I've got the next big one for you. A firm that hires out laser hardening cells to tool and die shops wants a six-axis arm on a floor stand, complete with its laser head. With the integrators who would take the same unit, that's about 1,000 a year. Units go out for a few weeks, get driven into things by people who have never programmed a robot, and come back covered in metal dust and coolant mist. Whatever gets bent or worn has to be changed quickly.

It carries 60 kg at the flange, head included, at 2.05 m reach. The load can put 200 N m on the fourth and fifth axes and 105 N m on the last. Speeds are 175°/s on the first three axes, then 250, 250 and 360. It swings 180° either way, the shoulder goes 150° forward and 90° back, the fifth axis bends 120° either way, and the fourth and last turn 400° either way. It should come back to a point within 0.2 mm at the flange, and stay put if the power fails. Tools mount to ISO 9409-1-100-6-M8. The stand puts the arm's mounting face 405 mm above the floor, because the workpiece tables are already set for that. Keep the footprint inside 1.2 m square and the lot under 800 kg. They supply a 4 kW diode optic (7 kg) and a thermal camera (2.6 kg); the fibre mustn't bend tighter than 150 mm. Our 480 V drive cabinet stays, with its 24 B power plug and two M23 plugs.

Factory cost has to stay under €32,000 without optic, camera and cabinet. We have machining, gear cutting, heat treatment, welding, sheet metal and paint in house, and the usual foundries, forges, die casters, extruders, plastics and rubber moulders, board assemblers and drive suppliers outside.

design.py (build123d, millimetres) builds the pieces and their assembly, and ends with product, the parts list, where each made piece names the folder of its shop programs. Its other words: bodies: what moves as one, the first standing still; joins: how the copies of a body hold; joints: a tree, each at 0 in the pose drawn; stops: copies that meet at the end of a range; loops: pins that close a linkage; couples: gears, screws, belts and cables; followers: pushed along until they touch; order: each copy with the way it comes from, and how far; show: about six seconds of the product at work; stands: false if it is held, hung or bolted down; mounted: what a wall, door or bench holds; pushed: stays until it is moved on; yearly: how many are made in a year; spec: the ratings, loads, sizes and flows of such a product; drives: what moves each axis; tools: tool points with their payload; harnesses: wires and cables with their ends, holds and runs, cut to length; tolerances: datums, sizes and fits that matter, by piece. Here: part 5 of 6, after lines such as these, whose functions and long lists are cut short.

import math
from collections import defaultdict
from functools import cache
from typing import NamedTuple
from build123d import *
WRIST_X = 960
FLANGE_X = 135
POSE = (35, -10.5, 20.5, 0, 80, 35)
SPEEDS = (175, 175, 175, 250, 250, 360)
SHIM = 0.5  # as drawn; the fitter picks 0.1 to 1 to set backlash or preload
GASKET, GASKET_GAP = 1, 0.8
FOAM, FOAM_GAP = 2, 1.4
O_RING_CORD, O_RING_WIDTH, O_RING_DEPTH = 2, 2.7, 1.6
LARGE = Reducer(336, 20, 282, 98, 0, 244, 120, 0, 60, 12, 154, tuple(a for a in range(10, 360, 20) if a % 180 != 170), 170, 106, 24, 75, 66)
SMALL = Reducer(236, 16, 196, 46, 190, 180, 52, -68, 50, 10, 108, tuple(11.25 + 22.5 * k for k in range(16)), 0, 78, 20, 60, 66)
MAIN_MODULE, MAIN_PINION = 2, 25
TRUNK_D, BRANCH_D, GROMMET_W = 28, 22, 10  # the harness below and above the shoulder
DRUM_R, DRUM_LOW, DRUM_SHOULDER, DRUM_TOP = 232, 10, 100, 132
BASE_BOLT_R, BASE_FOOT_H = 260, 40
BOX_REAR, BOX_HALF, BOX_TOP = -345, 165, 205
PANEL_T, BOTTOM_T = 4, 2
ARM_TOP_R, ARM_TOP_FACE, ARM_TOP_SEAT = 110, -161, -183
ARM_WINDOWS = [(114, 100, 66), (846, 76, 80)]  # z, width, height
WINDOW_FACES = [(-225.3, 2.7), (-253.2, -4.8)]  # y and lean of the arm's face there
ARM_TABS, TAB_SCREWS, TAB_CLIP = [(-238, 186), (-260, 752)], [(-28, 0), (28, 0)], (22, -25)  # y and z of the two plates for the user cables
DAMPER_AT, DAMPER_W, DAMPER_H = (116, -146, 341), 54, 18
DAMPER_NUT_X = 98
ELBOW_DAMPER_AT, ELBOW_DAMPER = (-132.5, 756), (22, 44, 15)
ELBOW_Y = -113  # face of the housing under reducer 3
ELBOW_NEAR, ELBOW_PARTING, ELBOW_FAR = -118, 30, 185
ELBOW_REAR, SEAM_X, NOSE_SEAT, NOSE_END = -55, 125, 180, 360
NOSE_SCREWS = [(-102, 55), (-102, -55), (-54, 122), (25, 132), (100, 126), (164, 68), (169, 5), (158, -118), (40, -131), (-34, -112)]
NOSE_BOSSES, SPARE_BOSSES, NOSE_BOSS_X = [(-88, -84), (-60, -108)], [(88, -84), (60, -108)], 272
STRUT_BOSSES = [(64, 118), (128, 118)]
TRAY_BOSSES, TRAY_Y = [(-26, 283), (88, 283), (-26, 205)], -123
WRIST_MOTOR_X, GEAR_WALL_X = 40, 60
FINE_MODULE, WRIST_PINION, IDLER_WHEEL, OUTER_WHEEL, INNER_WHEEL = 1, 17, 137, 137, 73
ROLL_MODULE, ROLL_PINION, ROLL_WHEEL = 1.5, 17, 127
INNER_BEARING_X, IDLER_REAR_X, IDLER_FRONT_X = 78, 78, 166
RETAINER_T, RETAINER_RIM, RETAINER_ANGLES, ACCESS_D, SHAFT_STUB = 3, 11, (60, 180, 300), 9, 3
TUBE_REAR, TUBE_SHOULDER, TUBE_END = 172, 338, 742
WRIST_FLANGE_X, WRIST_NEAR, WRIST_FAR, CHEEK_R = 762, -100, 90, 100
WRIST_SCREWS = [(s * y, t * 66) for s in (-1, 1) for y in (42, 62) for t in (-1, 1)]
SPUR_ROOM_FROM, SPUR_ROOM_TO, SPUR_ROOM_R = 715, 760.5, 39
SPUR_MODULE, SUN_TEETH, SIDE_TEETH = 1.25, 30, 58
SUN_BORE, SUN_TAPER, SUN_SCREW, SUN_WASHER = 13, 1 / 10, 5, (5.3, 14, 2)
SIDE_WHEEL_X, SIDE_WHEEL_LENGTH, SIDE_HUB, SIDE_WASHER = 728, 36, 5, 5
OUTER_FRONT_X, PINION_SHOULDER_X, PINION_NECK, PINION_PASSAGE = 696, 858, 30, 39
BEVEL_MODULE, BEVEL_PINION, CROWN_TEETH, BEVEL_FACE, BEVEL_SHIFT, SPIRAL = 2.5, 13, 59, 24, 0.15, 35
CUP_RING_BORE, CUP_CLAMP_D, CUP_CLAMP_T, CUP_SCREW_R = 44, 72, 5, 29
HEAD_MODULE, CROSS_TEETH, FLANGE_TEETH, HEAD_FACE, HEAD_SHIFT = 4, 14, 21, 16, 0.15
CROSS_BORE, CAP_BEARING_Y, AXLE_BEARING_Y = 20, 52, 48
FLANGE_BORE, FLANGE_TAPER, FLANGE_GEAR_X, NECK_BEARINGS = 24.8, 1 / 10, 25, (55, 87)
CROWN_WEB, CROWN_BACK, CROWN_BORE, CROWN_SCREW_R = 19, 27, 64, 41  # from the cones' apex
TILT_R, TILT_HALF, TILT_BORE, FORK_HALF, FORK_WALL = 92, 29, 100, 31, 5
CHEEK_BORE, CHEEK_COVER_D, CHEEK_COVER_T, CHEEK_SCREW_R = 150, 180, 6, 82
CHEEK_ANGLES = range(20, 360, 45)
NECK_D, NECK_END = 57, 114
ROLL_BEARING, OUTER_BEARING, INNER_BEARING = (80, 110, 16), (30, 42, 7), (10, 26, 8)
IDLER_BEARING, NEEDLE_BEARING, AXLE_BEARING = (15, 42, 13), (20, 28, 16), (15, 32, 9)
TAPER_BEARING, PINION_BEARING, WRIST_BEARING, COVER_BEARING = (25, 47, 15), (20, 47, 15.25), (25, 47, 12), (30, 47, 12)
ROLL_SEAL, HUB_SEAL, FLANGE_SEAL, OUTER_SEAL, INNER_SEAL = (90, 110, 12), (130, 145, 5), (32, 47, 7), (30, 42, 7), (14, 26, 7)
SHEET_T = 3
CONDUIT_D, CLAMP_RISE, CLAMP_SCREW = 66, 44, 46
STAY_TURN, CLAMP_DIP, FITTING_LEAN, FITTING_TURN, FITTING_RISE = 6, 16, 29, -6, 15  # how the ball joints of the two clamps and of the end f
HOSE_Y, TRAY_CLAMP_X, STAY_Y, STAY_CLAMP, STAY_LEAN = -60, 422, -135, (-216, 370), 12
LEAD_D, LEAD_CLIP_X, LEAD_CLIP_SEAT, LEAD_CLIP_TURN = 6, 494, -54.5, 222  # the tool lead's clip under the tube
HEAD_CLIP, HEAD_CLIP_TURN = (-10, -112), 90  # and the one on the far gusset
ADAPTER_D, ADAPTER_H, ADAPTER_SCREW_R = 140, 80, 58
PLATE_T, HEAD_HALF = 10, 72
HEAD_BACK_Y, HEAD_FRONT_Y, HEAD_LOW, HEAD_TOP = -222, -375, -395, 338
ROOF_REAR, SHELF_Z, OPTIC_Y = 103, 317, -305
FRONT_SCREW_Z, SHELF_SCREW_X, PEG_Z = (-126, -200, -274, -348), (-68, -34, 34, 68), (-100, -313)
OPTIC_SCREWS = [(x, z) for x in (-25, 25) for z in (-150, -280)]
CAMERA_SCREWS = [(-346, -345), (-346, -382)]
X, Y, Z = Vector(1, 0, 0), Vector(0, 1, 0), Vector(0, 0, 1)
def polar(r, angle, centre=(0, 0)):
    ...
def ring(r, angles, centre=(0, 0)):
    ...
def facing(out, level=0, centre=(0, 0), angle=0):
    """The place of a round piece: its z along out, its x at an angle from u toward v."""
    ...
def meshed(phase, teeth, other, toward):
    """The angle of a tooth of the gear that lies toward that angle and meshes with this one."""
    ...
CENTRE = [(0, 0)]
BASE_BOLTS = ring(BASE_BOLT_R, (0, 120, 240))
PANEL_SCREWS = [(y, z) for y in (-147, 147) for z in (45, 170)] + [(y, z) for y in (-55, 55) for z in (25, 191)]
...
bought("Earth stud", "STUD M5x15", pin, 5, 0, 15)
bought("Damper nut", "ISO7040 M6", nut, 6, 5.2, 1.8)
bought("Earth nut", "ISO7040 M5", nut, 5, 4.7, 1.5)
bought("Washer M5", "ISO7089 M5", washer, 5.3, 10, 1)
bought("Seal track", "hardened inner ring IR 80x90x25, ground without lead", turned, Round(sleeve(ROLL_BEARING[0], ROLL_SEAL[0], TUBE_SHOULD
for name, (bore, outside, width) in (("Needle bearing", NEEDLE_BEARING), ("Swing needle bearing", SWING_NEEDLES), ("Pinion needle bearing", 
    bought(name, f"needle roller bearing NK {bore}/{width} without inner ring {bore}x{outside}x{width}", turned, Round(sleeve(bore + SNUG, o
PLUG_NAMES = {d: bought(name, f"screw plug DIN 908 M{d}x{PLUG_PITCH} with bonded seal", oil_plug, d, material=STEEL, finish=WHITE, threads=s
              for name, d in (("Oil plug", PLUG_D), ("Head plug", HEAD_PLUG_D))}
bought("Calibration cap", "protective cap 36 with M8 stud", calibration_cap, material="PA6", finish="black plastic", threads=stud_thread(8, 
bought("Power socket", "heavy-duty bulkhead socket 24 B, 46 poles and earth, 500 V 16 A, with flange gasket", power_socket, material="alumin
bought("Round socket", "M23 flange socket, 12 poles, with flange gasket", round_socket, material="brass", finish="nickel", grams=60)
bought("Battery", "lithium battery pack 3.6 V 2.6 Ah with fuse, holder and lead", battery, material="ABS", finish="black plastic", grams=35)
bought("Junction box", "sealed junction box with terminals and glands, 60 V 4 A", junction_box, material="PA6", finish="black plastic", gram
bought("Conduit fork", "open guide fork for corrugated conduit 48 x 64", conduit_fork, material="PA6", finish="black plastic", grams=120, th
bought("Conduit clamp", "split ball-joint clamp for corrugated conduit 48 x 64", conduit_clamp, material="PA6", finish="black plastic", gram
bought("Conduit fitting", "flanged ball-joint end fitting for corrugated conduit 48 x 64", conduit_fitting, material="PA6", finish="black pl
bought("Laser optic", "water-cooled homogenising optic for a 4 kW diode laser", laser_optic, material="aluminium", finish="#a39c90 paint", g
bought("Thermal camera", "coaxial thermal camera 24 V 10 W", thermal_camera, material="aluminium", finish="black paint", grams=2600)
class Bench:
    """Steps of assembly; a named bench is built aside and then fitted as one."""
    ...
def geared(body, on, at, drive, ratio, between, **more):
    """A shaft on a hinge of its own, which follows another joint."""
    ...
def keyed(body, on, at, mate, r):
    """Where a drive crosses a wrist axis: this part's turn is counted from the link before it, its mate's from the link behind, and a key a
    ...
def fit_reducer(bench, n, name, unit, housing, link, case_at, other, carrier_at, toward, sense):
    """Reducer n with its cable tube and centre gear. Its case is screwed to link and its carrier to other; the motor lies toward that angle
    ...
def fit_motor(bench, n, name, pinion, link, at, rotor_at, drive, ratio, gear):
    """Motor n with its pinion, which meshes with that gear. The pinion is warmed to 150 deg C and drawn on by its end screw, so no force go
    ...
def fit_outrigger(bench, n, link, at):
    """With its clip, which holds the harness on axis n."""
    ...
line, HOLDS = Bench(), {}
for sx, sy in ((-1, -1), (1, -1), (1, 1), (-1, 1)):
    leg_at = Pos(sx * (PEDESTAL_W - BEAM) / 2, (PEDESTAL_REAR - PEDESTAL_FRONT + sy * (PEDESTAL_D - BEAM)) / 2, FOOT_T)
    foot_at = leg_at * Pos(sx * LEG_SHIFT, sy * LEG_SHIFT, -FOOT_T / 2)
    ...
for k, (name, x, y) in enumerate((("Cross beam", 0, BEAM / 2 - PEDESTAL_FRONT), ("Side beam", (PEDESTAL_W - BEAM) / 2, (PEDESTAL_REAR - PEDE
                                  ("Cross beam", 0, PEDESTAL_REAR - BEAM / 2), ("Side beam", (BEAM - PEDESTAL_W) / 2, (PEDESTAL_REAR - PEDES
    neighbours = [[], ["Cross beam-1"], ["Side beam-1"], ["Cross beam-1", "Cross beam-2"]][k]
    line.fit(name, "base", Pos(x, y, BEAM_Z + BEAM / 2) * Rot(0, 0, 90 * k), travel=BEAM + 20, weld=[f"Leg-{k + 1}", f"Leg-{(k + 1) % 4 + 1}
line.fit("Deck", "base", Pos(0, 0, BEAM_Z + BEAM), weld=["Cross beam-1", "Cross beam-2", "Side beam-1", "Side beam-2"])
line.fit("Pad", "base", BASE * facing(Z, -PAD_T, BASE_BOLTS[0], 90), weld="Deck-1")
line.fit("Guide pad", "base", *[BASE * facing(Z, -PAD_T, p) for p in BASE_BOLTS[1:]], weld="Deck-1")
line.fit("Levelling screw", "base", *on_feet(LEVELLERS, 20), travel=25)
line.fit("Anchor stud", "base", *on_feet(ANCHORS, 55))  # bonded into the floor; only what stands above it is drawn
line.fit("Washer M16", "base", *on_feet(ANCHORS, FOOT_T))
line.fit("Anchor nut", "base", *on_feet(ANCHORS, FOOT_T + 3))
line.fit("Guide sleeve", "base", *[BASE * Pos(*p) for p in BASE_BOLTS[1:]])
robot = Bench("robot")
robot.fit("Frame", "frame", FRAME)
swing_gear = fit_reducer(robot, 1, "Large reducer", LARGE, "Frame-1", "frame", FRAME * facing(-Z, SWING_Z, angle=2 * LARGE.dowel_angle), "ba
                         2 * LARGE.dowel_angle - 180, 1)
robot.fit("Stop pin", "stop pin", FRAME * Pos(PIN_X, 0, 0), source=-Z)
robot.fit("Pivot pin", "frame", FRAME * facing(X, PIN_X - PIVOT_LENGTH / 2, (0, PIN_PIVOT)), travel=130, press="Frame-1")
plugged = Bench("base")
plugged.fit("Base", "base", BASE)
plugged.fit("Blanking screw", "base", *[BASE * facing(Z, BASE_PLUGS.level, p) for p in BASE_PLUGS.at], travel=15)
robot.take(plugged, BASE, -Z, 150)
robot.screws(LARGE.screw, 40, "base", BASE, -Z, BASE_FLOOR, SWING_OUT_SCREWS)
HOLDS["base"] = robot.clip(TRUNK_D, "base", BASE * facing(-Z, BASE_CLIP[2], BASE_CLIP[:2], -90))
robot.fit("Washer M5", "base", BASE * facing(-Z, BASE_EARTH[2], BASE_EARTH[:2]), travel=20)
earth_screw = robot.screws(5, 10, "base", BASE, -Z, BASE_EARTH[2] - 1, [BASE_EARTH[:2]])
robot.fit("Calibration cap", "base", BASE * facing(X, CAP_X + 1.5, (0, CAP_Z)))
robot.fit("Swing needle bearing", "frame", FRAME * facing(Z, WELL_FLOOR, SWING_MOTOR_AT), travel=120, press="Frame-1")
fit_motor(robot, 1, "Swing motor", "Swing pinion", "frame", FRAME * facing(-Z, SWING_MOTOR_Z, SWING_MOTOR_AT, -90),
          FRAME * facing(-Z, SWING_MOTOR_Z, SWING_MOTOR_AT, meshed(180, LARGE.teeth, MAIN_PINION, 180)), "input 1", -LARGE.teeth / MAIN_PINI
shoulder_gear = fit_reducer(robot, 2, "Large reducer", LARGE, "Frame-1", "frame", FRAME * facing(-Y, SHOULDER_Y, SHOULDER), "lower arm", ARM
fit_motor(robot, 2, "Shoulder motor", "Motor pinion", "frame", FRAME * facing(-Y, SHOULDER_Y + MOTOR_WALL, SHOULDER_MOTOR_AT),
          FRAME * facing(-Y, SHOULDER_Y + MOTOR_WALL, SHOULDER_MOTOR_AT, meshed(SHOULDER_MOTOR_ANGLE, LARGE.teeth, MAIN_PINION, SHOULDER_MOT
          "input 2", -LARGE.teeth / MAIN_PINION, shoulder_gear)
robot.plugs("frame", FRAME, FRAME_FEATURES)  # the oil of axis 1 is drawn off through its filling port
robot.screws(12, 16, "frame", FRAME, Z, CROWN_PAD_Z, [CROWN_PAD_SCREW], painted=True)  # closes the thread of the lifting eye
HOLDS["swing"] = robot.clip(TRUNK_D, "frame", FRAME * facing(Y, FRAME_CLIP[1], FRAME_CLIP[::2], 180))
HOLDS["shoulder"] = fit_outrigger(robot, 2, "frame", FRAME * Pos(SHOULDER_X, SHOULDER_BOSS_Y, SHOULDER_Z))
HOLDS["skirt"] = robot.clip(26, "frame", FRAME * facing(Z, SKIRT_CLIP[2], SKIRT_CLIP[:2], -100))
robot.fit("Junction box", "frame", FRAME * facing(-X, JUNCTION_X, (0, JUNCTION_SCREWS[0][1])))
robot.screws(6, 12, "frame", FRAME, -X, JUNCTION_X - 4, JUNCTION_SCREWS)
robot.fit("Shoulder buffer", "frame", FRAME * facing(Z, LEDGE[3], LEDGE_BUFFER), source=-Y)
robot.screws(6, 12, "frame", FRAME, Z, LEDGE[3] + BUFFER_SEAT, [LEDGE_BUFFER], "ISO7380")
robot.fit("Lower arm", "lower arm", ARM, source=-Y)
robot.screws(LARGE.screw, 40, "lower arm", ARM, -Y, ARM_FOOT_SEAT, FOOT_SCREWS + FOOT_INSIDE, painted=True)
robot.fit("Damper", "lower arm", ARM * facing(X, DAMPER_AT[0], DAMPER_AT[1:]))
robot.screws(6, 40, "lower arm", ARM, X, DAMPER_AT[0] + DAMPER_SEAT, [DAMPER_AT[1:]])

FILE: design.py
robot.fit("Damper nut", "lower arm", ARM * facing(-X, DAMPER_NUT_X, DAMPER_AT[1:]), path=[Z * DAMPER_NUT_X, X * -55, Y * (DAMPER_AT[2] - ARM_WINDOWS[0][0]), X * -120])  # through the lower window

# ---------------------------------------------------------------- elbow housing with the gears of axes 4 to 6
IDLER, SHAFTS = ELBOW * facing(X, 0, IDLER_AT, IDLER_PHASE), TUBE * facing(X, angle=SUN_PHASE)
ALONG = TUBE * facing(X)
IN_HOUSING, IN_NOSE, IN_TUBE, IN_WRIST = ("elbow", "Elbow housing-1"), ("elbow", "Nose-1"), ("tube", "Arm tube-1"), ("tube", "Wrist housing-1")
ON_IDLER, ON_OUTER, ON_INNER = ("idler", "Idler shaft-1"), ("outer shaft", "Outer shaft-1"), ("inner shaft", "Inner shaft-1")

upper = Bench("upper arm")
upper.fit("Elbow housing", "elbow", ELBOW)
upper.fit("Pinion needle bearing", "elbow", *[ELBOW * facing(-X, x, at) for at, x in zip(WRIST_MOTORS_AT, JOURNAL_ENDS)], travel=170, press="Elbow housing-1")
elbow_gear = fit_reducer(upper, 3, "Small reducer", SMALL, "Elbow housing-1", "elbow", ELBOW * facing(-Y, ELBOW_Y, AXIS_3), "lower arm", ARM * facing(-Y, ELBOW_Y, ARM_TOP), ELBOW_MOTOR_ANGLE, 1)
fit_motor(upper, 3, "Elbow motor", "Motor pinion", "elbow", ELBOW * facing(-Y, ELBOW_MOTOR_Y, ELBOW_MOTOR_AT, 180),
          ELBOW * facing(-Y, ELBOW_MOTOR_Y, ELBOW_MOTOR_AT, meshed(ELBOW_MOTOR_ANGLE, SMALL.teeth, MAIN_PINION, ELBOW_MOTOR_ANGLE)), "input 3", -SMALL.teeth / MAIN_PINION, elbow_gear)


def locate(bench, name, bearing, at, shaft, travel):
    """Puts retainer, bearing and circlip on a shaft's rear end, and the shaft into the housing; at: the bearing's front face."""
    bench.fit(name, "elbow", at, source=-Z)
    bench.bearing(bearing, at * Pos(0, 0, -bearing[2]), shaft, IN_HOUSING, -Z)
    bench.circlip(bearing[0], shaft[0], at * facing(-Z, -bearing[2]), shaft[1])
    upper.take(bench, ELBOW, X, travel)
    upper.screws(4, 12, "elbow", at, Z, RETAINER_T, retainer_screws(bearing), "ISO7380")


inner = Bench("inner shaft")
inner.fit("Inner shaft", "inner shaft", SHAFTS)
inner.key(*ON_INNER, *INNER_KEYS[0])
inner.fit("Inner gear", "inner gear", SHAFTS, source=-Z)
locate(inner, "Inner retainer", INNER_BEARING, SHAFTS * Pos(0, 0, INNER_BEARING_X), ON_INNER, 70)

idler = Bench("idler")
idler.fit("Idler shaft", "idler", IDLER)
idler.key(*ON_IDLER, *IDLER_KEY)
idler.fit("Idler gear", "idler", IDLER, source=-Z, press="Idler shaft-1")
locate(idler, "Idler retainer", IDLER_BEARING, IDLER * Pos(0, 0, IDLER_REAR_X), ON_IDLER, 700)

outer = Bench("outer shaft")
outer.fit("Outer shaft", "outer shaft", SHAFTS)
outer.bearing(OUTER_BEARING, SHAFTS * Pos(0, 0, OUTER_REAR_X), ON_OUTER, IN_TUBE, -Z, 90)

forearm = Bench("forearm")
forearm.fit("Nose", "elbow", ELBOW)
forearm.fit("Needle bearing", "elbow", IDLER * Pos(0, 0, IDLER_FRONT_X), source=-Z, press="Nose-1")
forearm.bearing(ROLL_BEARING, ALONG * Pos(0, 0, TUBE_REAR + SHIM), IN_TUBE, IN_NOSE, -Z, 70)
forearm.bearing(ROLL_BEARING, ALONG * Pos(0, 0, TUBE_SHOULDER - ROLL_BEARING[2]), IN_TUBE, IN_NOSE)
forearm.seal(ROLL_SEAL, "elbow", ELBOW * facing(-X, NOSE_END - 1), "Nose-1", -Z)
tube = Bench("arm tube")
tube.fit("Arm tube", "tube", TUBE)
tube.fit("Seal track", "tube", ALONG, source=-Z, travel=200, press="Arm tube-1")  # shrunk on warm, with sealant
forearm.take(tube, TUBE, X, 200)
forearm.shim(80, 100, "tube", ALONG * Pos(0, 0, TUBE_REAR), -Z)
forearm.take(outer, TUBE, -X, 640)
# three lip seals on the two shafts keep the oil of the elbow and that of the wrist apart, and the tube dry
roll = Bench("roll gear")
roll.fit("Roll gear", "tube", ALONG)
roll.seal(OUTER_SEAL, "tube", TUBE * facing(-X, ROLL_WEB + OUTER_SEAL[2]), "Roll gear-1")
forearm.take(roll, TUBE, -X, 90)
forearm.screws(8, 40, "tube", TUBE, -X, ROLL_WEB, ROLL_SCREWS)
forearm.key(*ON_OUTER, *OUTER_KEY)
forearm.fit("Outer gear", "outer gear", SHAFTS, source=-Z)
forearm.fit("Set screw", "outer gear", SHAFTS * facing(-X, -OUTER_HUB / 2, SET_SCREW_AT), travel=200)
forearm.fit("Backlash ring", "tube", ALONG, source=-Z)  # set at the tightest place of a turn, against a master pinion in the needle bearing that is 0.01 thicker than any idler's teeth
forearm.screws(6, 25, "tube", TUBE, -X, RING_SEAT, RING_SCREWS)
forearm.bearing(OUTER_BEARING, SHAFTS * Pos(0, 0, OUTER_FRONT_X), ON_OUTER, ("tube", None))
forearm.circlip(OUTER_BEARING[1], "tube", ALONG * Pos(0, 0, OUTER_CIRCLIP_X), "Arm tube-1")
forearm.seal(OUTER_SEAL, "tube", ALONG * Pos(0, 0, SPUR_ROOM_FROM - OUTER_SEAL[2] - 1), "Arm tube-1")
forearm.fit("Hollow sun gear", "outer shaft", SHAFTS, press="Outer shaft-1")
upper.locators("elbow", ELBOW, SEAM_X, NOSE_DOWELS, "Elbow housing-1")
upper.take(forearm, ELBOW, X, 700)
upper.screws(10, 75, "elbow", ELBOW, X, NOSE_SEAT, NOSE_SCREWS[:2], painted=True, sideways=Vector(-50, 0, 200))
upper.screws(10, 75, "elbow", ELBOW, X, NOSE_SEAT, NOSE_SCREWS[2:], painted=True)
upper.seal(INNER_SEAL, "outer shaft", SHAFTS * Pos(0, 0, INNER_SEAL_X), "Hollow sun gear-1")
upper.key(*ON_INNER, *INNER_KEYS[1])
# gear and bearing go on by hand, and the end screw clamps both
upper.fit("Sun gear", "inner shaft", SHAFTS)
upper.bearing(INNER_BEARING, SHAFTS * Pos(0, 0, WRIST_FLANGE_X), ("inner shaft", None), ("tube", None))
upper.fit("Sun washer", "inner shaft", SHAFTS * Pos(0, 0, SUN_WASHER_X), travel=20)
upper.screws(SUN_SCREW, 10, "inner shaft", SHAFTS, Z, SUN_WASHER_X + SUN_WASHER[2], CENTRE, "ISO7380")

# ---------------------------------------------------------------- wrist
NECK, ACROSS = TILT * facing(X), TILT * facing(Y)
CROSS = ACROSS * Rot(0, 0, CROSS_ANGLE)
IN_HEAD, ON_FLANGE, ON_CROSS = ("head", "Tilting head-1"), ("flange", "Tool flange-1"), ("cross shaft", "Cross shaft-1")
head = Bench("tilting head")
head.fit("Tilting head", "head", TILT)
head.fit("Cup ring", "head", NECK * Pos(0, 0, NECK_BEARINGS[0]))
head.bearing(TAPER_BEARING, NECK * Pos(0, 0, NECK_BEARINGS[0]), ON_FLANGE, IN_HEAD, travel=80)
head.fit("Neck spacer", "head", NECK)
head.fit("Flange spacer", "flange", NECK)
head.bearing(TAPER_BEARING, NECK * facing(-Z, NECK_CIRCLIP_X), ON_FLANGE, IN_HEAD, -Z)
head.fit("Cup ring", "head", NECK * facing(-Z, NECK_CIRCLIP_X), source=-Z)
head.circlip(TAPER_BEARING[1], "head", NECK * Pos(0, 0, NECK_CIRCLIP_X), "Tilting head-1")
head.seal(FLANGE_SEAL, "head", TILT * facing(-X, NECK_END - 1), "Tilting head-1", -Z)
head.fit("Tool flange", "flange", FLANGE, travel=110)

wrist = Bench("wrist")
wrist.fit("Wrist housing", "tube", TUBE)
for out, _ in CHEEKS:
    wrist.seal(HUB_SEAL, "tube", TUBE * facing(out, out.Y * FORK_HALF, AXIS_5), "Wrist housing-1")
wrist.take(head, TUBE, X, 220)
# the end screw pulls with 35 kN, of which the taper takes 24; the flange gear's fit alone then holds 220 N m
SIDEWAYS = Vector(*polar(160, -POSE[5]))  # the flange gear is wider than the fork, and goes in through a cheek
wrist.key(*ON_FLANGE, *FLANGE_KEY, path=[X * 5, Z * -32, SIDEWAYS])
wrist.fit("Flange gear", "flange", FLANGE, path=[Z * -30, SIDEWAYS], press="Tool flange-1")
wrist.fit("Flange washer", "flange", FLANGE * Pos(0, 0, FLANGE_GEAR_X - FLANGE_WASHER), path=[Z * -10, SIDEWAYS])
wrist.screws(10, 20, "flange", FLANGE, -Z, FLANGE_GEAR_X - FLANGE_WASHER, CENTRE)  # through the oil port
wrist.plugs("head", TILT, TILT_FEATURES)
trunnion = Bench("tilt hub")
trunnion.fit("Tilt hub", "head", TILT * facing(-Y))
trunnion.bearing(AXLE_BEARING, ACROSS * Pos(0, 0, -AXLE_END), ("cross shaft", None), ("head", "Tilt hub-1"))
wrist.take(trunnion, TILT, -Y, 90)
axle = Bench("cross shaft")
axle.fit("Bearing cap", "head", ACROSS)
axle.bearing(WRIST_BEARING, CROSS * Pos(0, 0, CAP_BEARING_Y), ON_CROSS, ("head", "Bearing cap-1"), travel=30)
axle.fit("Cross shaft", "cross shaft", CROSS, travel=130)  # a sleeve through the cap backs the inner ring
axle.shim(20, 28, "cross shaft", CROSS * Pos(0, 0, CAP_BEARING_Y - SHIM), [Z * -130])  # picked with a slip-fit master, before the pinion is pressed on
axle.key(*ON_CROSS, *CROSS_KEY, path=[X * 5, Z * -130])
axle.fit("Cross pinion", "cross pinion", CROSS, source=-Z, travel=130)
wrist.take(axle, TILT, Y, 160)
for out, _ in CHEEKS:
    wrist.screws(6, 20, "head", TILT, out, out.Y * HUB_FACE, HUB_SCREWS, "ISO10642")
for k, (centre, turn) in enumerate(zip(SIDE_SHAFTS, (180, 0))):
    body, at = f"bevel shaft {k + 5}", TUBE * facing(X, 0, centre, turn)
    cartridge = Bench(body)
    shaft = cartridge.fit("Bevel shaft", body, TUBE * facing(-X, WRIST_X, centre, turn))
    cartridge.bearing(TAPER_BEARING, at * facing(-Z, PINION_SHOULDER_X), (body, shaft), IN_WRIST, travel=170)
    cartridge.fit("Pinion spacer", "tube", at, source=-Z, travel=160)
    cartridge.shim(20, 28, body, at * Pos(0, 0, PINION_SHIM_X), -Z)  # it sets the preload, so that the nut can clamp the side gear hard
    cartridge.bearing(PINION_BEARING, at * Pos(0, 0, PINION_REAR_X), (body, shaft), IN_WRIST, -Z, 70)
    wrist.fit("Cup ring", "tube", at * facing(-Z, PINION_SHOULDER_X), travel=130)
    wrist.take(cartridge, TUBE, -X, 180)
    wrist.fit("Cup clamp", "tube", at, source=-Z)
    wrist.screws(5, 16, "tube", at, -Z, SPUR_ROOM_TO, ring(CUP_SCREW_R, CUP_ANGLES), "ISO10642")
    wrist.key(body, shaft, *SIDE_KEY, path=[X * 5, Z * 80])
    wrist.fit("Side gear", body, TUBE * facing(-X, PINION_REAR_X, centre) if k else at * Pos(0, 0, SIDE_WHEEL_X), source=Z if k else -Z)
    wrist.fit("Side gear washer", body, TUBE * facing(-X, SIDE_WHEEL_X, centre))
    wrist.fit("Lock nut", body, TUBE * facing(-X, SIDE_WHEEL_X - SIDE_WASHER, centre))
for k, (out, face) in enumerate(CHEEKS):
    (body, journal), bearing = (("head", "Tilt hub-1"), ON_CROSS)[k], (TAPER_BEARING, COVER_BEARING)[k]
    at = TUBE * facing(out, out.Y * SIDE_Y, AXIS_5, (180, FAR_CROWN_ANGLE)[k])
    wrist.fit("Crown shim", body, at * Pos(0, 0, CROWN_WEB - SHIM))
    crown = wrist.fit("Crown gear", body, at)
    wrist.screws(6, (20, 16)[k], body, WHERE[crown], Z, CROWN_BACK, crown_screws(), "ISO10642")
    at = TUBE * facing(out, face, AXIS_5, CHEEK_ANGLES[0])
    lid = Bench(f"wrist cover {k + 1}")
    lid.fit("Wrist cover", "tube", at)
    lid.o_ring(COVER_RING, "tube", at * Pos(0, 0, COVER_GROOVE[1] + O_RING_WIDTH / 2), stretch=0.4)
    lid.shim(CAGE_ROOM[0], bearing[1], "tube", at, -Z)
    wrist.bearing(bearing, at * Pos(0, 0, -bearing[2]), (body, journal), ("tube", f"Wrist cover-{k + 1}"), cup_on=lid)  # the cone goes on warm
    wrist.take(lid, at, Z, 40)
    wrist.screws(5, 16, "tube", at, Z, CHEEK_COVER_T, CHEEK_SCREWS, "ISO10642", painted=True)
wrist.plugs("tube", TUBE, WRIST_FEATURES)
upper.locators("tube", TUBE, TUBE_END, WRIST_DOWELS, "Arm tube-1")
upper.take(wrist, TUBE, X, 80)
for side in (-1, 1):
    upper.screws(8, 35, "tube", TUBE, X, WRIST_FLANGE_X, [p for p in WRIST_SCREWS if side * p[1] > 0], painted=True, sideways=Y * (60 * side))
JOINS += [[*pair, "glue"] for pair in (("Nose-1", "Elbow housing-1"), ("Roll gear-1", "Arm tube-1"), ("Wrist housing-1", "Arm tube-1"),
                                       ("Tilt hub-1", "Tilting head-1"), ("Bearing cap-1", "Tilting head-1"))]

geared("idler", "elbow", IDLER * Pos(0, 0, ROLL_PINION_X), "axis 4", -ROLL_WHEEL / ROLL_PINION, ["Idler shaft-1", "Roll gear-1"])
geared("bevel shaft 5", "tube", TUBE * facing(X, PINION_REAR_X, SIDE_SHAFTS[0]), "axis 5", -CROWN_TEETH / BEVEL_PINION, ["Bevel shaft-1", "Crown gear-1"])
geared("outer shaft", "tube", ALONG * Pos(0, 0, OUTER_FRONT_X), "bevel shaft 5", -SIDE_TEETH / SUN_TEETH, ["Hollow sun gear-1", "Side gear-1"])
geared("cross pinion", "head", CROSS * Pos(0, 0, CROSS_KEY[2]), "axis 6", -FLANGE_TEETH / CROSS_TEETH, ["Cross pinion-1", "Flange gear-1"])

keyed("cross shaft", "tube", CROSS * Pos(0, 0, CROSS_KEY[2]), "cross pinion", CROSS_BORE / 2)
geared("bevel shaft 6", "tube", TUBE * facing(X, PINION_REAR_X, SIDE_SHAFTS[1]), "cross shaft", CROWN_TEETH / BEVEL_PINION, ["Bevel shaft-2", "Crown gear-2"])
geared("inner shaft", "tube", ALONG * Pos(0, 0, WRIST_FLANGE_X), "bevel shaft 6", -SIDE_TEETH / SUN_TEETH, ["Sun gear-1", "Side gear-2"])
keyed("outer gear", "elbow", SHAFTS * Pos(0, 0, OUTER_KEY[2]), "outer shaft", OUTER_KEY[0] / 2)
keyed("inner gear", "elbow", SHAFTS * Pos(0, 0, INNER_KEYS[0][2]), "inner shaft", INNER_KEYS[0][0] / 2)
for n, centre, (drive, gear, count, phase, toward) in zip((4, 5, 6), WRIST_MOTORS_AT, (("idler", "Idler gear-1", IDLER_WHEEL, IDLER_PHASE, 90),
                                                                                    ("outer gear", "Outer gear-1", OUTER_WHEEL, SUN_PHASE, 90),
                                                                                    ("inner gear", "Inner gear-1", INNER_WHEEL, SUN_PHASE, -90))):
    fit_motor(upper, n, "Wrist motor", "Long pinion" if n == 5 else "Short pinion", "elbow", ELBOW * facing(X, WRIST_MOTOR_X, centre),
              ELBOW * facing(X, WRIST_MOTOR_X, centre, meshed(phase, count, WRIST_PINION, toward)), drive, -count / WRIST_PINION, gear)
upper.plugs("elbow", ELBOW, ELBOW_FEATURES)
HOLDS["hub"] = fit_outrigger(upper, 3, "elbow", ELBOW_PIVOT * Pos(0, ELBOW_MOTOR_Y, 0) * Rot(0, 180, 0))
HOLDS["elbow"] = upper.clip(18, "elbow", ELBOW * facing(-X, ELBOW_CLIP[0], ELBOW_CLIP[1:]))

# ---------------------------------------------------------------- axis 3, clips and brackets
robot.take(upper, ARM, Y, 60)
robot.screws(SMALL.screw, 35, "lower arm", ARM, -Y, ARM_TOP_SEAT, TOP_SCREWS + TOP_INSIDE, painted=True)
for hold, (x, y, z) in zip(("foot", "top"), ARM_CLIPS):
    HOLDS[hold] = robot.clip(BRANCH_D, "lower arm", ARM * facing(-Y, y, (x, z), 180), path=[Z * 3, Y * -30, Z * 70] * (hold == "top"))
for hold, (y, z), sense in zip(("low", "high"), ARM_TABS, (1, -1)):
    robot.fit("Clamp tab", "lower arm", ARM * facing(-Y * sense, y - SHEET_T / 2, (0, z)) * Pos(0, 0, -SHEET_T / 2), source=Z * sense)
    robot.screws(6, 12, "lower arm", ARM, -Y, y - SHEET_T, [(x, z) for x, _ in TAB_SCREWS])
    HOLDS[hold] = robot.clip(26, "lower arm", ARM * facing(-Y, y - SHEET_T, (TAB_CLIP[0], z + sense * TAB_CLIP[1]), 180), 8)
robot.fit("Washer M5", "lower arm", ARM * facing(-Y, ARM_EARTH[1], ARM_EARTH[::2]), travel=20)
arm_earth_screw = robot.screws(5, 10, "lower arm", ARM, -Y, ARM_EARTH[1] - 1, [ARM_EARTH[::2]])
# the lugs on elbow housing and nose meet these two just past the limits of axis 3
for out, x in RIB_ENDS:
    at = ARM * facing(out, x, ELBOW_DAMPER_AT)
    robot.fit("Elbow damper", "lower arm", at, travel=30)
    robot.screws(6, 12, "lower arm", at, Z, ELBOW_DAMPER_SEAT, CENTRE, "ISO7380")

SQUEEZED = Pos(0, 0, (GASKET_GAP - GASKET) / 2)  # a gasket is drawn as cut, in the middle of its gap
entry = Bench("cable plate")
PLATE_X = SEAM_X + GASKET_GAP
entry.fit("Cable plate", "elbow", ELBOW * facing(X, PLATE_X))
entry.fit("Clinch nut", "elbow", *[ELBOW * facing(-X, PLATE_X, p) for p in DISTRIBUTOR_SCREWS], press="Cable plate-1")
entry.fit("Junction box", "elbow", ELBOW * facing(X, PLATE_X + SHEET_T, DISTRIBUTOR_AT))
entry.screws(6, 12, "elbow", ELBOW, X, PLATE_X + SHEET_T + 4, DISTRIBUTOR_SCREWS)
robot.fit("Cable gasket", "elbow", ELBOW * facing(X, SEAM_X) * SQUEEZED, travel=40)
robot.take(entry, ELBOW, X, 40)
robot.screws(5, 12, "elbow", ELBOW, X, PLATE_X + SHEET_T, CABLE_PLATE_SCREWS, painted=True)
bracket = Bench("nose bracket")
bracket.fit("Nose bracket", "elbow", ELBOW * facing(X, NOSE_BOSS_X))
bracket.fit("Clinch nut", "elbow", ELBOW * facing(X, NOSE_BOSS_X + SHEET_T, BRACKET_CLIP), press="Nose bracket-1")
HOLDS["nose"] = bracket.clip(26, "elbow", ELBOW * facing(-X, NOSE_BOSS_X, BRACKET_CLIP, -100), 10)
robot.take(bracket, ELBOW, X, 50)
robot.screws(6, 12, "elbow", ELBOW, X, NOSE_BOSS_X + SHEET_T, NOSE_BOSSES)

# ---------------------------------------------------------------- connector panel and covers
PANEL = BASE * facing(X, BOX_REAR - GASKET_GAP - PANEL_T)
panel = Bench("connector panel")
panel.fit("Connector panel", "base", PANEL)
panel.fit("Standoff", "base", *[PANEL * Pos(*p) for p in STANDOFFS], source=-Z, travel=20, press="Connector panel-1")
panel.fit("Earth stud", "base", PANEL * Pos(*EARTH_STUD_AT), source=-Z, travel=20, press="Connector panel-1")
panel.fit("Washer M5", "base", PANEL * Pos(*EARTH_STUD_AT, PANEL_T), travel=20)  # no gap is left for the ring terminal under an earth washer
panel.fit("Earth nut", "base", PANEL * Pos(*EARTH_STUD_AT, PANEL_T + 1), travel=20)
panel.fit("Button skin", "base", PANEL * Pos(0, 0, -GASKET_GAP) * SQUEEZED, source=-Z)
panel.fit("Button guard", "base", PANEL * Pos(0, 0, -GASKET_GAP - SHEET_T), source=-Z)
panel.screws(3, 8, "base", PANEL, -Z, -GASKET_GAP - SHEET_T, GUARD_SCREWS)
panel.fit("Measuring board", "base", PANEL * Pos(*MEASURING_AT, STANDOFF_H))
panel.fit("Brake board", "base", PANEL * facing(-Z, STANDOFF_H + BOARD_T, BRAKE_AT, 180), source=-Z)
panel.screws(3, 8, "base", PANEL, Z, STANDOFF_H + BOARD_T, STANDOFFS)
panel.fit("Power socket", "base", PANEL * facing(-Z, 0, POWER_AT))
panel.screws(4, 8, "base", PANEL, -Z, -4, POWER_SCREWS)
panel.fit("Round socket", "base", *[PANEL * facing(-Z, 0, p) for p in ROUND_SOCKETS])
panel.screws(3, 6, "base", PANEL, -Z, -3, SOCKET_SCREWS)
panel.fit("Battery", "base", PANEL * Pos(*BATTERY_AT, PANEL_T))
panel.screws(3, 6, "base", PANEL, Z, PANEL_T + 3, BATTERY_SCREWS)
robot.fit("Panel gasket", "base", PANEL * Pos(0, 0, PANEL_T) * SQUEEZED, source=-Z)
robot.take(panel, BASE, -X, 60)
robot.screws(6, 12, "base", PANEL, -Z, 0, PANEL_SCREWS)
robot.fit("Side gasket", "elbow", ELBOW * facing(-Y, ELBOW_FAR + GASKET_GAP) * SQUEEZED, source=-Z)
robot.fit("Side cover", "elbow", ELBOW * facing(-Y, ELBOW_FAR + GASKET_GAP + SHEET_T), source=-Z)
robot.screws(5, 12, "elbow", ELBOW, Y, ELBOW_FAR + GASKET_GAP + SHEET_T, SIDE_SCREWS, painted=True)
robot.fit("Rear gasket", "elbow", ELBOW * facing(X, COVER_FACE) * SQUEEZED, source=-Z)
robot.fit("Rear cover", "elbow", ELBOW, source=-X, travel=120)
robot.screws(6, 25, "elbow", ELBOW, -X, COVER_SEAT, COVER_SCREWS)
robot.fit("Bottom gasket", "base", BASE * Pos(0, 0, DRUM_LOW - (FOAM + FOAM_GAP) / 2), source=-Z)
robot.fit("Bottom plate", "base", BASE * Pos(0, 0, DRUM_LOW - FOAM_GAP - BOTTOM_T), source=-Z)
robot.screws(5, 12, "base", BASE, -Z, DRUM_LOW - FOAM_GAP - BOTTOM_T, BOTTOM_SCREWS)
for name, (z, _, _), (y, lean) in zip(("Lower cap", "Upper cap"), ARM_WINDOWS, WINDOW_FACES):
    robot.fit(name, "lower arm", ARM * facing(Y, y, (0, z)) * Rot(lean, 0, 0) * Pos(0, 0, -CAP_BRIM), source=-Z, travel=20, snap="Lower arm-1")
line.take(robot, BASE, Z, 60)
for p in BASE_BOLTS:
    line.fit("Washer M16", "base", BASE * Pos(*p, BASE_FOOT_H), path=[Z * 20, Vector(*p)])
    line.fit("Base bolt", "base", BASE * Pos(*p, BASE_FOOT_H + 3), path=[Z * 68, Vector(*p)])

# ---------------------------------------------------------------- conduit supports
tray, stay = Bench("conduit tray"), Bench("conduit stay")
tray.fit("Conduit tray", "elbow", ELBOW_PIVOT)
tray.fit("Tray spacer", "elbow", *[ELBOW * facing(Y, TRAY_Y, at) for at in TRAY_SCREWS], travel=10)
stay.fit("Conduit stay", "lower arm", ARM)
line.take(stay, ARM, -X, 30)
line.screws(8, 16, "lower arm", ARM, -X, STAY_X - SHEET_T, STAY_SCREWS)
GUIDES = ARM * STAY_CLAMP_AT, ELBOW_PIVOT * TRAY_CLAMPS[1], ELBOW_PIVOT * TRAY_CLAMPS[0]
for name, bench, body, at in zip(("Conduit clamp", "Conduit fork", "Conduit clamp"), (line, tray, tray), ("lower arm", "elbow", "elbow"), GUIDES):
    bench.fit(name, body, at)
    bench.screws(6, 12, body, at, -Z, -SHEET_T, CLAMP_SCREWS)
strut = Bench("tray strut")
strut.fit("Tray strut", "elbow", ELBOW)
strut.fit("Clinch nut", "elbow", *[ELBOW * facing(-Z, STRUT_TOP - SHEET_T, at) for at in STRUT_SCREWS], travel=20, press="Tray strut-1")
line.take(strut, ELBOW, Z, 200)
line.screws(6, 12, "elbow", ELBOW, X, NOSE_BOSS_X + SHEET_T, STRUT_BOSSES)
line.take(tray, ELBOW, Z, 200)
line.screws(6, 12, "elbow", ELBOW, Z, STRUT_TOP + SHEET_T, STRUT_SCREWS)
line.screws(8, 16, "elbow", ELBOW_PIVOT, -Y, TRAY_Y - SHEET_T, TRAY_BOSSES)
HOLDS["tube"] = line.clip(LEAD_D, "tube", TUBE * facing(-Z, LEAD_CLIP_SEAT, (LEAD_CLIP_X, 0), LEAD_CLIP_TURN), 10)

# ---------------------------------------------------------------- laser head: the carrier is TIG welded, the front plate screwed on
line.dowels("flange", FLANGE, Z, FLANGE_X, FLANGE_DOWEL, "Tool flange-1")
line.fit("Tool adapter", "flange", TOOL, source=-Z)
line.screws(8, 30, "flange", TOOL, -Z, ADAPTER_SEAT, FLANGE_SCREWS)
laser = Bench("laser head")
back = laser.fit("Head back plate", "flange", TOOL * facing(-Y, HEAD_BACK_Y))
roof = laser.fit("Head roof", "flange", TOOL * Pos(0, 0, -ADAPTER_H - PLATE_T), source=Y, weld=back)
laser.fit("Head gusset", "flange", *[TOOL * facing(X, x) for x in (-HEAD_HALF, INNER_HALF)], source=X, weld=[back, roof])
laser.fit("Head side plate", "flange", *[TOOL * facing(X, x) for x in (-SIDE_PLATE_X, SIDE_PLATE_X - PLATE_T)], source=-X, weld=back)
shelf = laser.fit("Head shelf", "flange", TOOL * Pos(0, 0, SHELF_Z), source=-Y, weld=back)
laser.fit("Shelf brace", "flange", *[TOOL * facing(X, x) for x in (-33, 33 - PLATE_T)], source=-Y, weld=[back, shelf])
HOLDS["gusset"] = laser.clip(LEAD_D, "flange", TOOL * facing(X, HEAD_HALF, HEAD_CLIP, HEAD_CLIP_TURN), 10)
laser.fit("Laser optic", "flange", TOOL, source=-Y, travel=160)
laser.screws(6, 20, "flange", TOOL, Y, HEAD_BACK_Y, OPTIC_SCREWS)
laser.fit("Thermal camera", "flange", TOOL, source=-X)
laser.screws(6, 16, "flange", TOOL, -X, -SIDE_PLATE_X - 6, CAMERA_SCREWS)
FITTING = TOOL * Pos(0, FITTING_Y, SHELF_Z + PLATE_T)
HOLDS["fitting"] = {"by": laser.fit("Conduit fitting", "flange", FITTING), "at": point(FITTING * FITTING_BALL), "along": way(FITTING * FITTING_BALL)}
laser.screws(6, 16, "flange", TOOL, Z, SHELF_Z + PLATE_T + 6, FITTING_SCREWS)
front = Bench("front plate")
front.fit("Head front plate", "flange", TOOL * facing(-Y, HEAD_FRONT_Y))
front.fit("Parking peg", "flange", *[TOOL * facing(-Y, HEAD_FRONT_Y - PLATE_T, (0, z)) for z in PEG_Z])
front.screws(8, 20, "flange", TOOL, Y, HEAD_FRONT_Y, [(0, z) for z in PEG_Z])
laser.take(front, TOOL, -Y, 40)
laser.screws(5, 20, "flange", TOOL, -Y, HEAD_FRONT_Y - PLATE_T, FRONT_SCREWS)
line.take(laser, TOOL, -Z, 30)
line.screws(8, 25, "flange", TOOL, -Z, -ADAPTER_H - PLATE_T, ADAPTER_SCREWS)

# ================================================================ wiring
# The controller stands in a cabinet of its own; its floor cables end at the three sockets of the base.
#   480 V, three phases and earth from one drive for each motor (11.5, 15.9, 6.5 and 3 x 2.5 A): power socket, arm harness; outside the castings it runs in a closed PUR sleeve or in conduit
#   the six motors' thermistors in one loop, which stops the drives if a winding runs hot: power socket, arm harness
#   RELEASE, 24 V 4 A for the six brakes, fed through both contactors of the stop circuit: power socket, brake board, arm harness
#   RESCUE, 24 V 1.5 A for the six buttons, dead until a key in the cabinet is turned; a break or a short to 0 V in either feed closes the brakes
#   RESCUE also feeds the measuring board, and the contactors close only while that board answers: so no brake is freed unless the turns are being counted
#   24 V 0.2 A and RS-485 for the measuring board: round socket 1; the board excites the six resolvers with 3 V and reads them
#   after a power cut the board follows the motors from a 3.6 V battery, 400 times a second until they stand, and then twice a second
#   24 V 2 A and signals for the tool: round socket 2, junction box 1, user cables, junction box 2, tool lead
#   laser light, cooling water, air for the cross jet and the camera's data: process conduit; a loop through the fibre's jacket and plug shuts the laser off if either parts
#   earth from the power socket to each motor, to a stud on the panel, and to a screw in the base and in the lower arm
#   the fuses of all rails, and the stop buttons and contactors that cut the drives, are in the cabinet; without power the brakes close
LINK_NETS, BRAKE_SUPPLY_NETS = ["+24V", "GND", "LINK_A", "LINK_B"], ["RELEASE", "0V", "0V", "RESCUE"]
USER_NETS = ["+24VU", "USER_A", "0VU", "USER_B"]  # as on the camera's A-coded M12 plug: supply on 1, 0 V on 3
POWER_PINS = {"M23 8": (1, 4, 3, 2), "Mini-Fit 2x4": (1, 2, 3, 4)}  # U, V, W and earth; contact 2 of an M23 power socket leads, and is joined to its shell
BRAKE_AMPS = (0.8, 0.8, 0.6, 0.3, 0.3, 0.3)
# copy, size of its phases
AXIS_MOTORS = (("Swing motor-1", "4 mm2"), ("Shoulder motor-1", "4 mm2 PTFE"), ("Elbow motor-1", "AWG16"), *[(f"Wrist motor-{n}", "0.75 mm2") for n in (1, 2, 3)])
CORE_COLOURS = ("white", "brown", "green", "yellow", "grey", "pink", "screen")


def resolver_nets(n):
    return ["EXC_P", "EXC_N", f"SIN{n}_P", f"SIN{n}_N", f"COS{n}_P", f"COS{n}_N", "GND"]

def end(copy, by, at, **more):
    """A harness end at a place of that copy: z is the way out, x the row of pins."""
    at = WHERE[copy] * at
    return {"on": copy, "by": by, "at": point(at), "out": way(at), "row": way(at, X), **more}


def points(frame, *places):
    return [point(frame, *p) for p in places]


def cable(kind, d, start, finish, nets, first=1, amps=0.05):
    return {"kind": kind, "d": d, "from": start, "to": finish, "cores": [[net, str(first + k), str(k + 1), CORE_COLOURS[k], amps] for k, net in enumerate(nets)]}


ends = {"power": end("Power socket-1", "spring", facing(-Z, -16), pitch=3.9), "link": end("Round socket-1", "solder", facing(-Z, -10), pitch=3),
        "user": end("Round socket-2", "solder", facing(-Z, -10), pitch=3), "box": end("Junction box-1", "mould", facing(X, 36, (0, 17))),
        "supply": {"board": "Brake board-1", "ref": "J1"}, "brakes": {"board": "Brake board-1", "ref": "J2"}, "serial": {"board": "Measuring board-1", "ref": "J1"},
        "earth": end(arm_earth_screw, "ring M5", Pos(0, 0, -1) * facing(Y, angle=90)),
        **{f"pair{k}": {"board": "Measuring board-1", "ref": f"J{k + 2}", "keyed": "numbered sleeves"} for k in range(3)}}
wires = [[net, f"power.{25 + k}", f"supply.{k + 1}", f"0.75 mm2 {colour}", amps] for k, (net, colour, amps) in enumerate(zip(BRAKE_SUPPLY_NETS, ("red", "blue", "blue", "white"), (3.1, 1.6, 1.6, 0.8)))]
wires.append(["PE", "power.29", "earth.1", "2.5 mm2 flex 600 V green-yellow"])
cables = [cable("4x0.25 screened cable", 4.6, "link", "serial", LINK_NETS), cable("4x0.34 screened robot cable", 5.4, "user", "box", USER_NETS, amps=2)]
for n, (copy, size) in enumerate(AXIS_MOTORS, 1):
    unit, _, _, amps, _, _ = MOTORS[copy[:-2]]
    plugs = ("M23 8", "M23 12") if n < 3 else ("Mini-Fit 2x4", "Micro-Fit 2x4")
    for name, plug, socket in zip((f"motor{n}", f"resolver{n}"), plugs, motor_sockets(unit)):
        ends[name] = end(copy, plug, socket, keyed="numbered sleeves")
    *phase_pins, earth_pin = POWER_PINS[plugs[0]]
    wires += [[f"{phase}{n}", f"power.{4 * n - 3 + k}", f"motor{n}.{phase_pins[k]}", f"{size} flex 600 V {colour}", amps] for k, (phase, colour) in enumerate(zip("UVW", ("black", "brown", "grey")))]
    wires += [["PE", f"power.{4 * n}", f"motor{n}.{earth_pin}", f"{size} flex 600 V green-yellow"],
              [f"BRAKE{n}", f"brakes.{n}", f"motor{n}.5", "0.34 mm2 flex 600 V red", BRAKE_AMPS[n - 1]], ["0V", f"brakes.{n + 6}", f"motor{n}.6", "0.34 mm2 flex 600 V blue", BRAKE_AMPS[n - 1]]]
    wires.append([f"PTC{n}", f"motor{n - 1}.8" if n > 1 else "power.30", f"motor{n}.7", "0.25 mm2 flex 600 V white", 0.01])
    cables.append(cable("3x2x0.08 screened robot cable", 4.3, f"pair{(n - 1) // 2}", f"resolver{n}", resolver_nets(n), 8 - 7 * (n % 2)))
wires.append(["PTC7", "motor6.8", "power.31", "0.25 mm2 flex 600 V white", 0.01])


def covered(cover, *via):
    return {"via": list(via), "cover": cover}


def braided(*via):
    return covered("braid", *via)


# the trunk twists through the hollow of each main reducer, and runs on straight to its clip: 540, 310 and 310 mm along axes 1 to 3
# that makes 333, 387 and 411 degrees a metre; the user cable, which ends on the frame, bears 350 and the resolver cables 465
ARM_HARNESS = {
    "name": "Arm", "after": "Elbow damper-2", "ends": ends, "wires": wires, "cables": cables,
    "holds": {**{name: HOLDS[name] for name in ("base", "swing", "shoulder", "foot", "top", "hub", "elbow")}, "wrist": {"at": point(ELBOW, -60, 110, -40), "along": way(ELBOW, -X)}},
    "runs": [braided("power", 205, "base"), braided("brakes", 210, "base"),
             *[[name, length, "base"] for name, length in (("user", 210), ("pair0", 205), ("pair1", 215), ("pair2", 230))], ["power", 90, "supply"],
             covered("sleeve", "base", 765, *points(BASE, (-75, 0, 28), (-15, 0, 55), (4, 0, 120)), *points(FRAME, (0, 0, 205), (6, 32, 410)), "swing"),
             covered("sleeve", "swing", 540, *points(FRAME, (30, 95, 675), (70, 190, 665), (125, 250, 570), (152, 215, 503)), "shoulder"),
             covered("sleeve", "shoulder", 445, *points(FRAME, (173, 0, 495)), *points(ARM, (0, -110, -8), (0, -172, 22), (0, -192, 80)), "foot"),
             braided("foot", 690, *points(ARM, (0, -198, 480)), "top"), ["foot", 95, *points(ARM, (-18, -188, 172)), "earth"],
             braided("top", 395, *points(ARM, (0, -202, 880), (0, -150, 906)), *points(ELBOW, (0, -30, -175)), "hub"),
             braided("hub", 150, *points(ELBOW, (16, 158, -148), (14, 140, -105)), "elbow"),
             braided("elbow", 90, "wrist"),
             covered("conduit 14", "swing", 425, *points(FRAME, (0, 90, 665), (-55, 190, 650), (-78, 205, 590)), "motor1"),
             ["swing", 350, *points(FRAME, (-8, 85, 660), (-85, 190, 650), (-114, 205, 590)), "resolver1"],
             covered("conduit 14", "swing", 325, *points(FRAME, (12, 90, 650), (15, 135, 615), (50, 152, 565)), "motor2"),
             ["swing", 290, *points(FRAME, (8, 95, 655), (15, 165, 620), (55, 188, 565)), "resolver2"],
             ["swing", 575, *points(FRAME, (-5, 75, 650), (-35, 100, 610), (-50, 100, 480), (-120, 110, 370), (-190, 100, 295)), "box"],
             *[braided("hub", length, *points(ELBOW, (35, 162, -175), (70, 165, z + 15)), name) for name, length, z in (("motor3", 180, -205), ("resolver3", 195, -220))],
             *[braided("wrist", length, *points(ELBOW, (-122, 100, -40), (-146, (2 * y + 100) / 3, (2 * z - 40) / 3)), f"{name}{n}")
               for n, lengths, (y, middle) in zip((4, 5, 6), ((165, 185), (255, 255), (215, 215)), WRIST_MOTORS_AT)
               for name, z, length in zip(("motor", "resolver"), (middle + 14, middle - 14), lengths)]]}
LINK_LEAD = {"name": "Link", "after": "Battery-1", "ends": {name: ends.pop(name) for name in ("link", "serial")}, "runs": [["link", 112, "serial"]], "cables": [cables.pop(0)]}
BATTERY_LEAD = {"name": "Battery", "after": "Battery-1", "runs": [["cell", 65, "board"]],
                "ends": {"cell": end("Battery-1", "lead", facing(Z, 19, (0, 20)), pitch=3), "board": {"board": "Measuring board-1", "ref": "J5"}},
                "wires": [["BATTERY", "cell.1", "board.1", "AWG24 red", 0.01], ["GND", "cell.2", "board.2", "AWG24 black", 0.01]]}
RESCUE_LEAD = {"name": "Rescue", "after": "Battery-1", "runs": [["brake", 55, "measuring"]],
               "ends": {"brake": {"board": "Brake board-1", "ref": "J3"}, "measuring": {"board": "Measuring board-1", "ref": "J6"}},
               "wires": [["RESCUE", "brake.1", "measuring.1", "AWG22 white", 0.2], ["0V", "brake.2", "measuring.2", "AWG22 blue", 0.2]]}
EARTH_LEADS = {"name": "Earth", "after": "Elbow damper-2", "runs": [["socket", 80, "panel"], ["socket", 180, "base"]],
               "ends": {"socket": end("Power socket-1", "ferrule", facing(-Z, -16, (-51.5, 0), 90), pitch=8),
                        "panel": end("Earth stud-1", "ring M5", Pos(0, 0, PANEL_T) * facing(X, angle=90)),
                        "base": end(earth_screw, "ring M5", Pos(0, 0, -1) * facing(-X, angle=90))},
               "wires": [["PE", f"socket.{n}", f"{name}.1", "4 mm2 flex green-yellow"] for n, name in ((2, "panel"), (1, "base"))]}
USER_CABLES = {
    "name": "User", "ends": {"frame": end("Junction box-1", "mould", facing(-X, -36, (0, 17))), "elbow": end("Junction box-2", "mould", facing(Z, 30, (-18, 0)))},
    "holds": {name: HOLDS[name] for name in ("skirt", "low", "high", "nose")},
    "runs": [covered("twisted", "frame", 225, *points(FRAME, (-165, -92, 275), (-95, -118, 266)), "skirt",
                     535, *points(FRAME, (50, -195, 300), (115, -245, 390)), *points(ARM, (-35, -270, 30)), "low",
                     635, *points(ARM, (35, -275, 260), (45, -278, 380), (5, -280, 490), (-30, -283, 640)), "high",
                     550, *points(ARM, (14, -280, 875), (99, -275, 943), (207, -250, 950)), "nose",
                     245, *points(ELBOW, (255, 30, -185)), "elbow")],
    "cables": [{"kind": "orange robot power cable", "d": 13, "from": "frame", "to": "elbow", "amps": 2}, {"kind": "black robot signal cable", "d": 13, "from": "frame", "to": "elbow", "amps": 0.1}]}
# tool lead and conduit are cut to follow each axis to the ends of its range, and hang in wider loops for it
TOOL_LEAD = {
    "name": "Tool", "ends": {"box": end("Junction box-2", "mould", facing(Z, 30, (22, 0))), "camera": end("Thermal camera-1", "M12 4", facing(Y, CAMERA_REAR, CAMERA_SUPPLY))},
    "holds": {name: HOLDS[name] for name in ("tube", "gusset")},
    "runs": [["box", 930, *points(ELBOW, (221, 114, -198), (255, 116, -224), (250, 120, -261), (215, 124, -282), (178, 130, -259), (168, 134, -215), (178, 134, -178), (208, 132, -168),
                                  (250, 128, -203), (299, 118, -257), (363, 110, -297), (426, 100, -301), (488, 88, -268), (511, 75, -211), (500, 60, -139), (474, 36, -84)), "tube",
              1050, *points(ELBOW, (530, -60, -80), (590, -130, -130), (680, -170, -160), (780, -120, -170), (850, 0, -180)),
              *points(TOOL, (60, 260, -60), (170, 230, -20), (190, 130, -40), (115, 65, -90)), "gusset",
              470, *points(TOOL, (82, -70, -150), (84, -90, -260), (30, -90, -320), (-60, -80, -310), (-120, -90, -270)), "camera"]],
    "cables": [cable("white 4x0.34 screened robot cable", 5.4, "box", "camera", USER_NETS, amps=0.5)]}


def ball_joint(copy, at, dip=0, turn=0):
    return {"by": copy, "at": point(at, 0, 0, CLAMP_RISE), "along": way(at * Rot(0, 0, turn) * Rot(0, dip, 0), X)}


# from the floor behind the pedestal it rises to the stay, rides in the mouth of the fork at the tray's tail, and swings out in a bow between tray and head
PROCESS_CONDUIT = {
    "name": "Process",
    "ends": {"floor": {"by": "open", "at": [950, 800, 36], "out": [-0.6, 0, 0.8]},  # it goes on to the laser source, the chiller and the air valve
             "fibre": end("Laser optic-1", "fitting", facing(Z, FIBRE_Z, (0, OPTIC_Y))), "camera": end("Thermal camera-1", "M12 8", facing(Z, CAMERA_TOP, CAMERA_PORT)),
             **{name: end("Laser optic-1", "fitting", facing(Z, OPTIC_TOP, at)) for name, at in zip(("feed", "return", "air"), (*WATER_PORTS, AIR_PORT))}},
    "holds": {"fitting": HOLDS["fitting"], "stay": ball_joint("Conduit clamp-1", GUIDES[0], turn=STAY_TURN), "tray": ball_joint("Conduit clamp-2", GUIDES[2], CLAMP_DIP)},
    "runs": [covered("conduit 48", "floor",
                     2650, *points(Pos(), (860, 800, 150), (763, 800, 262), (642, 810, 326), (520, 850, 300), (380, 920, 170),
                                   (230, 880, 120), (30, 650, 320), (-40, 480, 590), (-110, 310, 830), (-180, 150, 1030)), "stay",
                     1800, *points(ARM, (-205, -175, 510), (-200, -140, 759), (-190, -95, 1031)), point(GUIDES[1], 0, 0, CLAMP_RISE),
                     *points(ELBOW_PIVOT, *[(x, HOSE_Y, z) for x, z in ((-150, 410), (-40, 425), (100, 430), (260, 440))]), "tray",
                     1870, *points(ELBOW_PIVOT, (560, -130, 361), (739, -299, 262), (942, -510, 195), (1107, -691, 186), (1198, -780, 234),
                                   (1230, -768, 303), (1239, -687, 363), (1233, -556, 417), (1213, -400, 452), (1194, -256, 454)), "fitting"),
             *[["fitting", length, name] for name, length in (("fibre", 181), ("camera", 550), ("feed", 410), ("return", 410), ("air", 410))]],
    "cables": [{"kind": "fibre with interlock loop", "d": 7, "from": "floor", "to": "fibre"}, {"kind": "Cat6 robot cable", "d": 6, "from": "floor", "to": "camera"},
               {"kind": "blue PU hose 8x6", "d": 8, "from": "floor", "to": "feed"}, {"kind": "red PU hose 8x6", "d": 8, "from": "floor", "to": "return"},
               {"kind": "black PU hose 8x6", "d": 8, "from": "floor", "to": "air"}]}
HARNESSES = [ARM_HARNESS, LINK_LEAD, BATTERY_LEAD, RESCUE_LEAD, EARTH_LEADS, USER_CABLES, TOOL_LEAD, PROCESS_CONDUIT]

# ================================================================ drives
WRIST_RATIO = SIDE_TEETH / SUN_TEETH * CROWN_TEETH / BEVEL_PINION

# motor, its copy, total ratio, efficiency
GEARING = (("Swing motor", 1, LARGE.ratio * LARGE.teeth / MAIN_PINION, 0.88), ("Shoulder motor", 1, LARGE.ratio * LARGE.teeth / MAIN_PINION, 0.88),
           ("Elbow motor", 1, SMALL.ratio * SMALL.teeth / MAIN_PINION, 0.88), ("Wrist motor", 1, IDLER_WHEEL / WRIST_PINION * ROLL_WHEEL / ROLL_PINION, 0.96),
           ("Wrist motor", 2, OUTER_WHEEL / WRIST_PINION * WRIST_RATIO, 0.92), ("Wrist motor", 3, INNER_WHEEL / WRIST_PINION * WRIST_RATIO * FLANGE_TEETH / CROSS_TEETH, 0.9))
LOAD_MOMENTS = {4: 200, 5: 200, 6: 105}  # N m; motor 5 also holds two thirds of the moment on axis 6
TORQUE_LIMITS = {2: 3300, 6: 130}  # N m: the controller holds axis 2 to what its reducer bears, and axis 6 to what its bevel gears bear
END_STOPS = ((2, -91.1, "Lower arm-1", "Shoulder buffer-1"), (3, -181.3, "Elbow housing-1", "Elbow damper-1"), (3, 75.3, "Nose-1", "Elbow damper-2"))
PEAKS = (2, 2, 2, 1.5, 1.5, 1.5)  # times rated; the last gears and their bearings set those of the wrist
DRIVES = []
for k, (name, copy, ratio, efficiency) in enumerate(GEARING):
    rated = min(int(MOTORS[name][2] * ratio * efficiency), TORQUE_LIMITS.get(k + 1, math.inf))
    DRIVES.append({"joint": f"axis {k + 1}", "by": [f"{name}-{copy}", f"{name} rotor-{copy}"], "rated": rated, "peak": PEAKS[k] * rated, "speed": SPEEDS[k], "brake": True,
                   **({"with": f"axis {k}"} if k > 3 else {})})  # motor 6 turns with axis 4 as well as with axis 5


def copies(name):
    shape = MAKERS[name]()
    return [at * shape for at in PLACES[name]]


if __name__ == "__main__":
    assembly = Compound(children=[
        *copies("Foot plate"),  # Foot plate
        *copies("Leg"),  # Leg
        *copies("Gusset"),  # Gusset
        *copies("Cross beam"),  # Cross beam
        *copies("Side beam"),  # Side beam
        *copies("Deck"),  # Deck
        *copies("Pad"),  # Pad
        *copies("Guide pad"),  # Guide pad
        *copies("Levelling screw"),  # Levelling screw
        *copies("Anchor stud"),  # Anchor stud
        *copies("Washer M16"),  # Washer M16
        *copies("Anchor nut"),  # Anchor nut
        *copies("Guide sleeve"),  # Guide sleeve
        *copies("Frame"),  # Frame
        *copies("Grommet 28x54"),  # Grommet 28x54
        *copies("Lip seal 60x75x8"),  # Lip seal 60x75x8
        *copies("Dowel"),  # Dowel
        *copies("Diamond pin"),  # Diamond pin
        *copies("Large reducer case"),  # Large reducer case
        *copies("Large reducer carrier"),  # Large reducer carrier
        *copies("Large reducer input"),  # Large reducer input
        *copies("O-ring 275"),  # O-ring 275
        *copies("Cable tube"),  # Cable tube
        *copies("Centre gear"),  # Centre gear
        *copies("Socket screw M6x25"),  # Socket screw M6x25
        *copies("Painted screw M12x35"),  # Painted screw M12x35
        *copies("Stop pin"),  # Stop pin
        *copies("Pivot pin"),  # Pivot pin
        *copies("Base"),  # Base
        *copies("Blanking screw"),  # Blanking screw
        *copies("Socket screw M12x40"),  # Socket screw M12x40
        *copies("Cable clip 28"),  # Cable clip 28
        *copies("Socket screw M6x12"),  # Socket screw M6x12
        *copies("Washer M5"),  # Washer M5
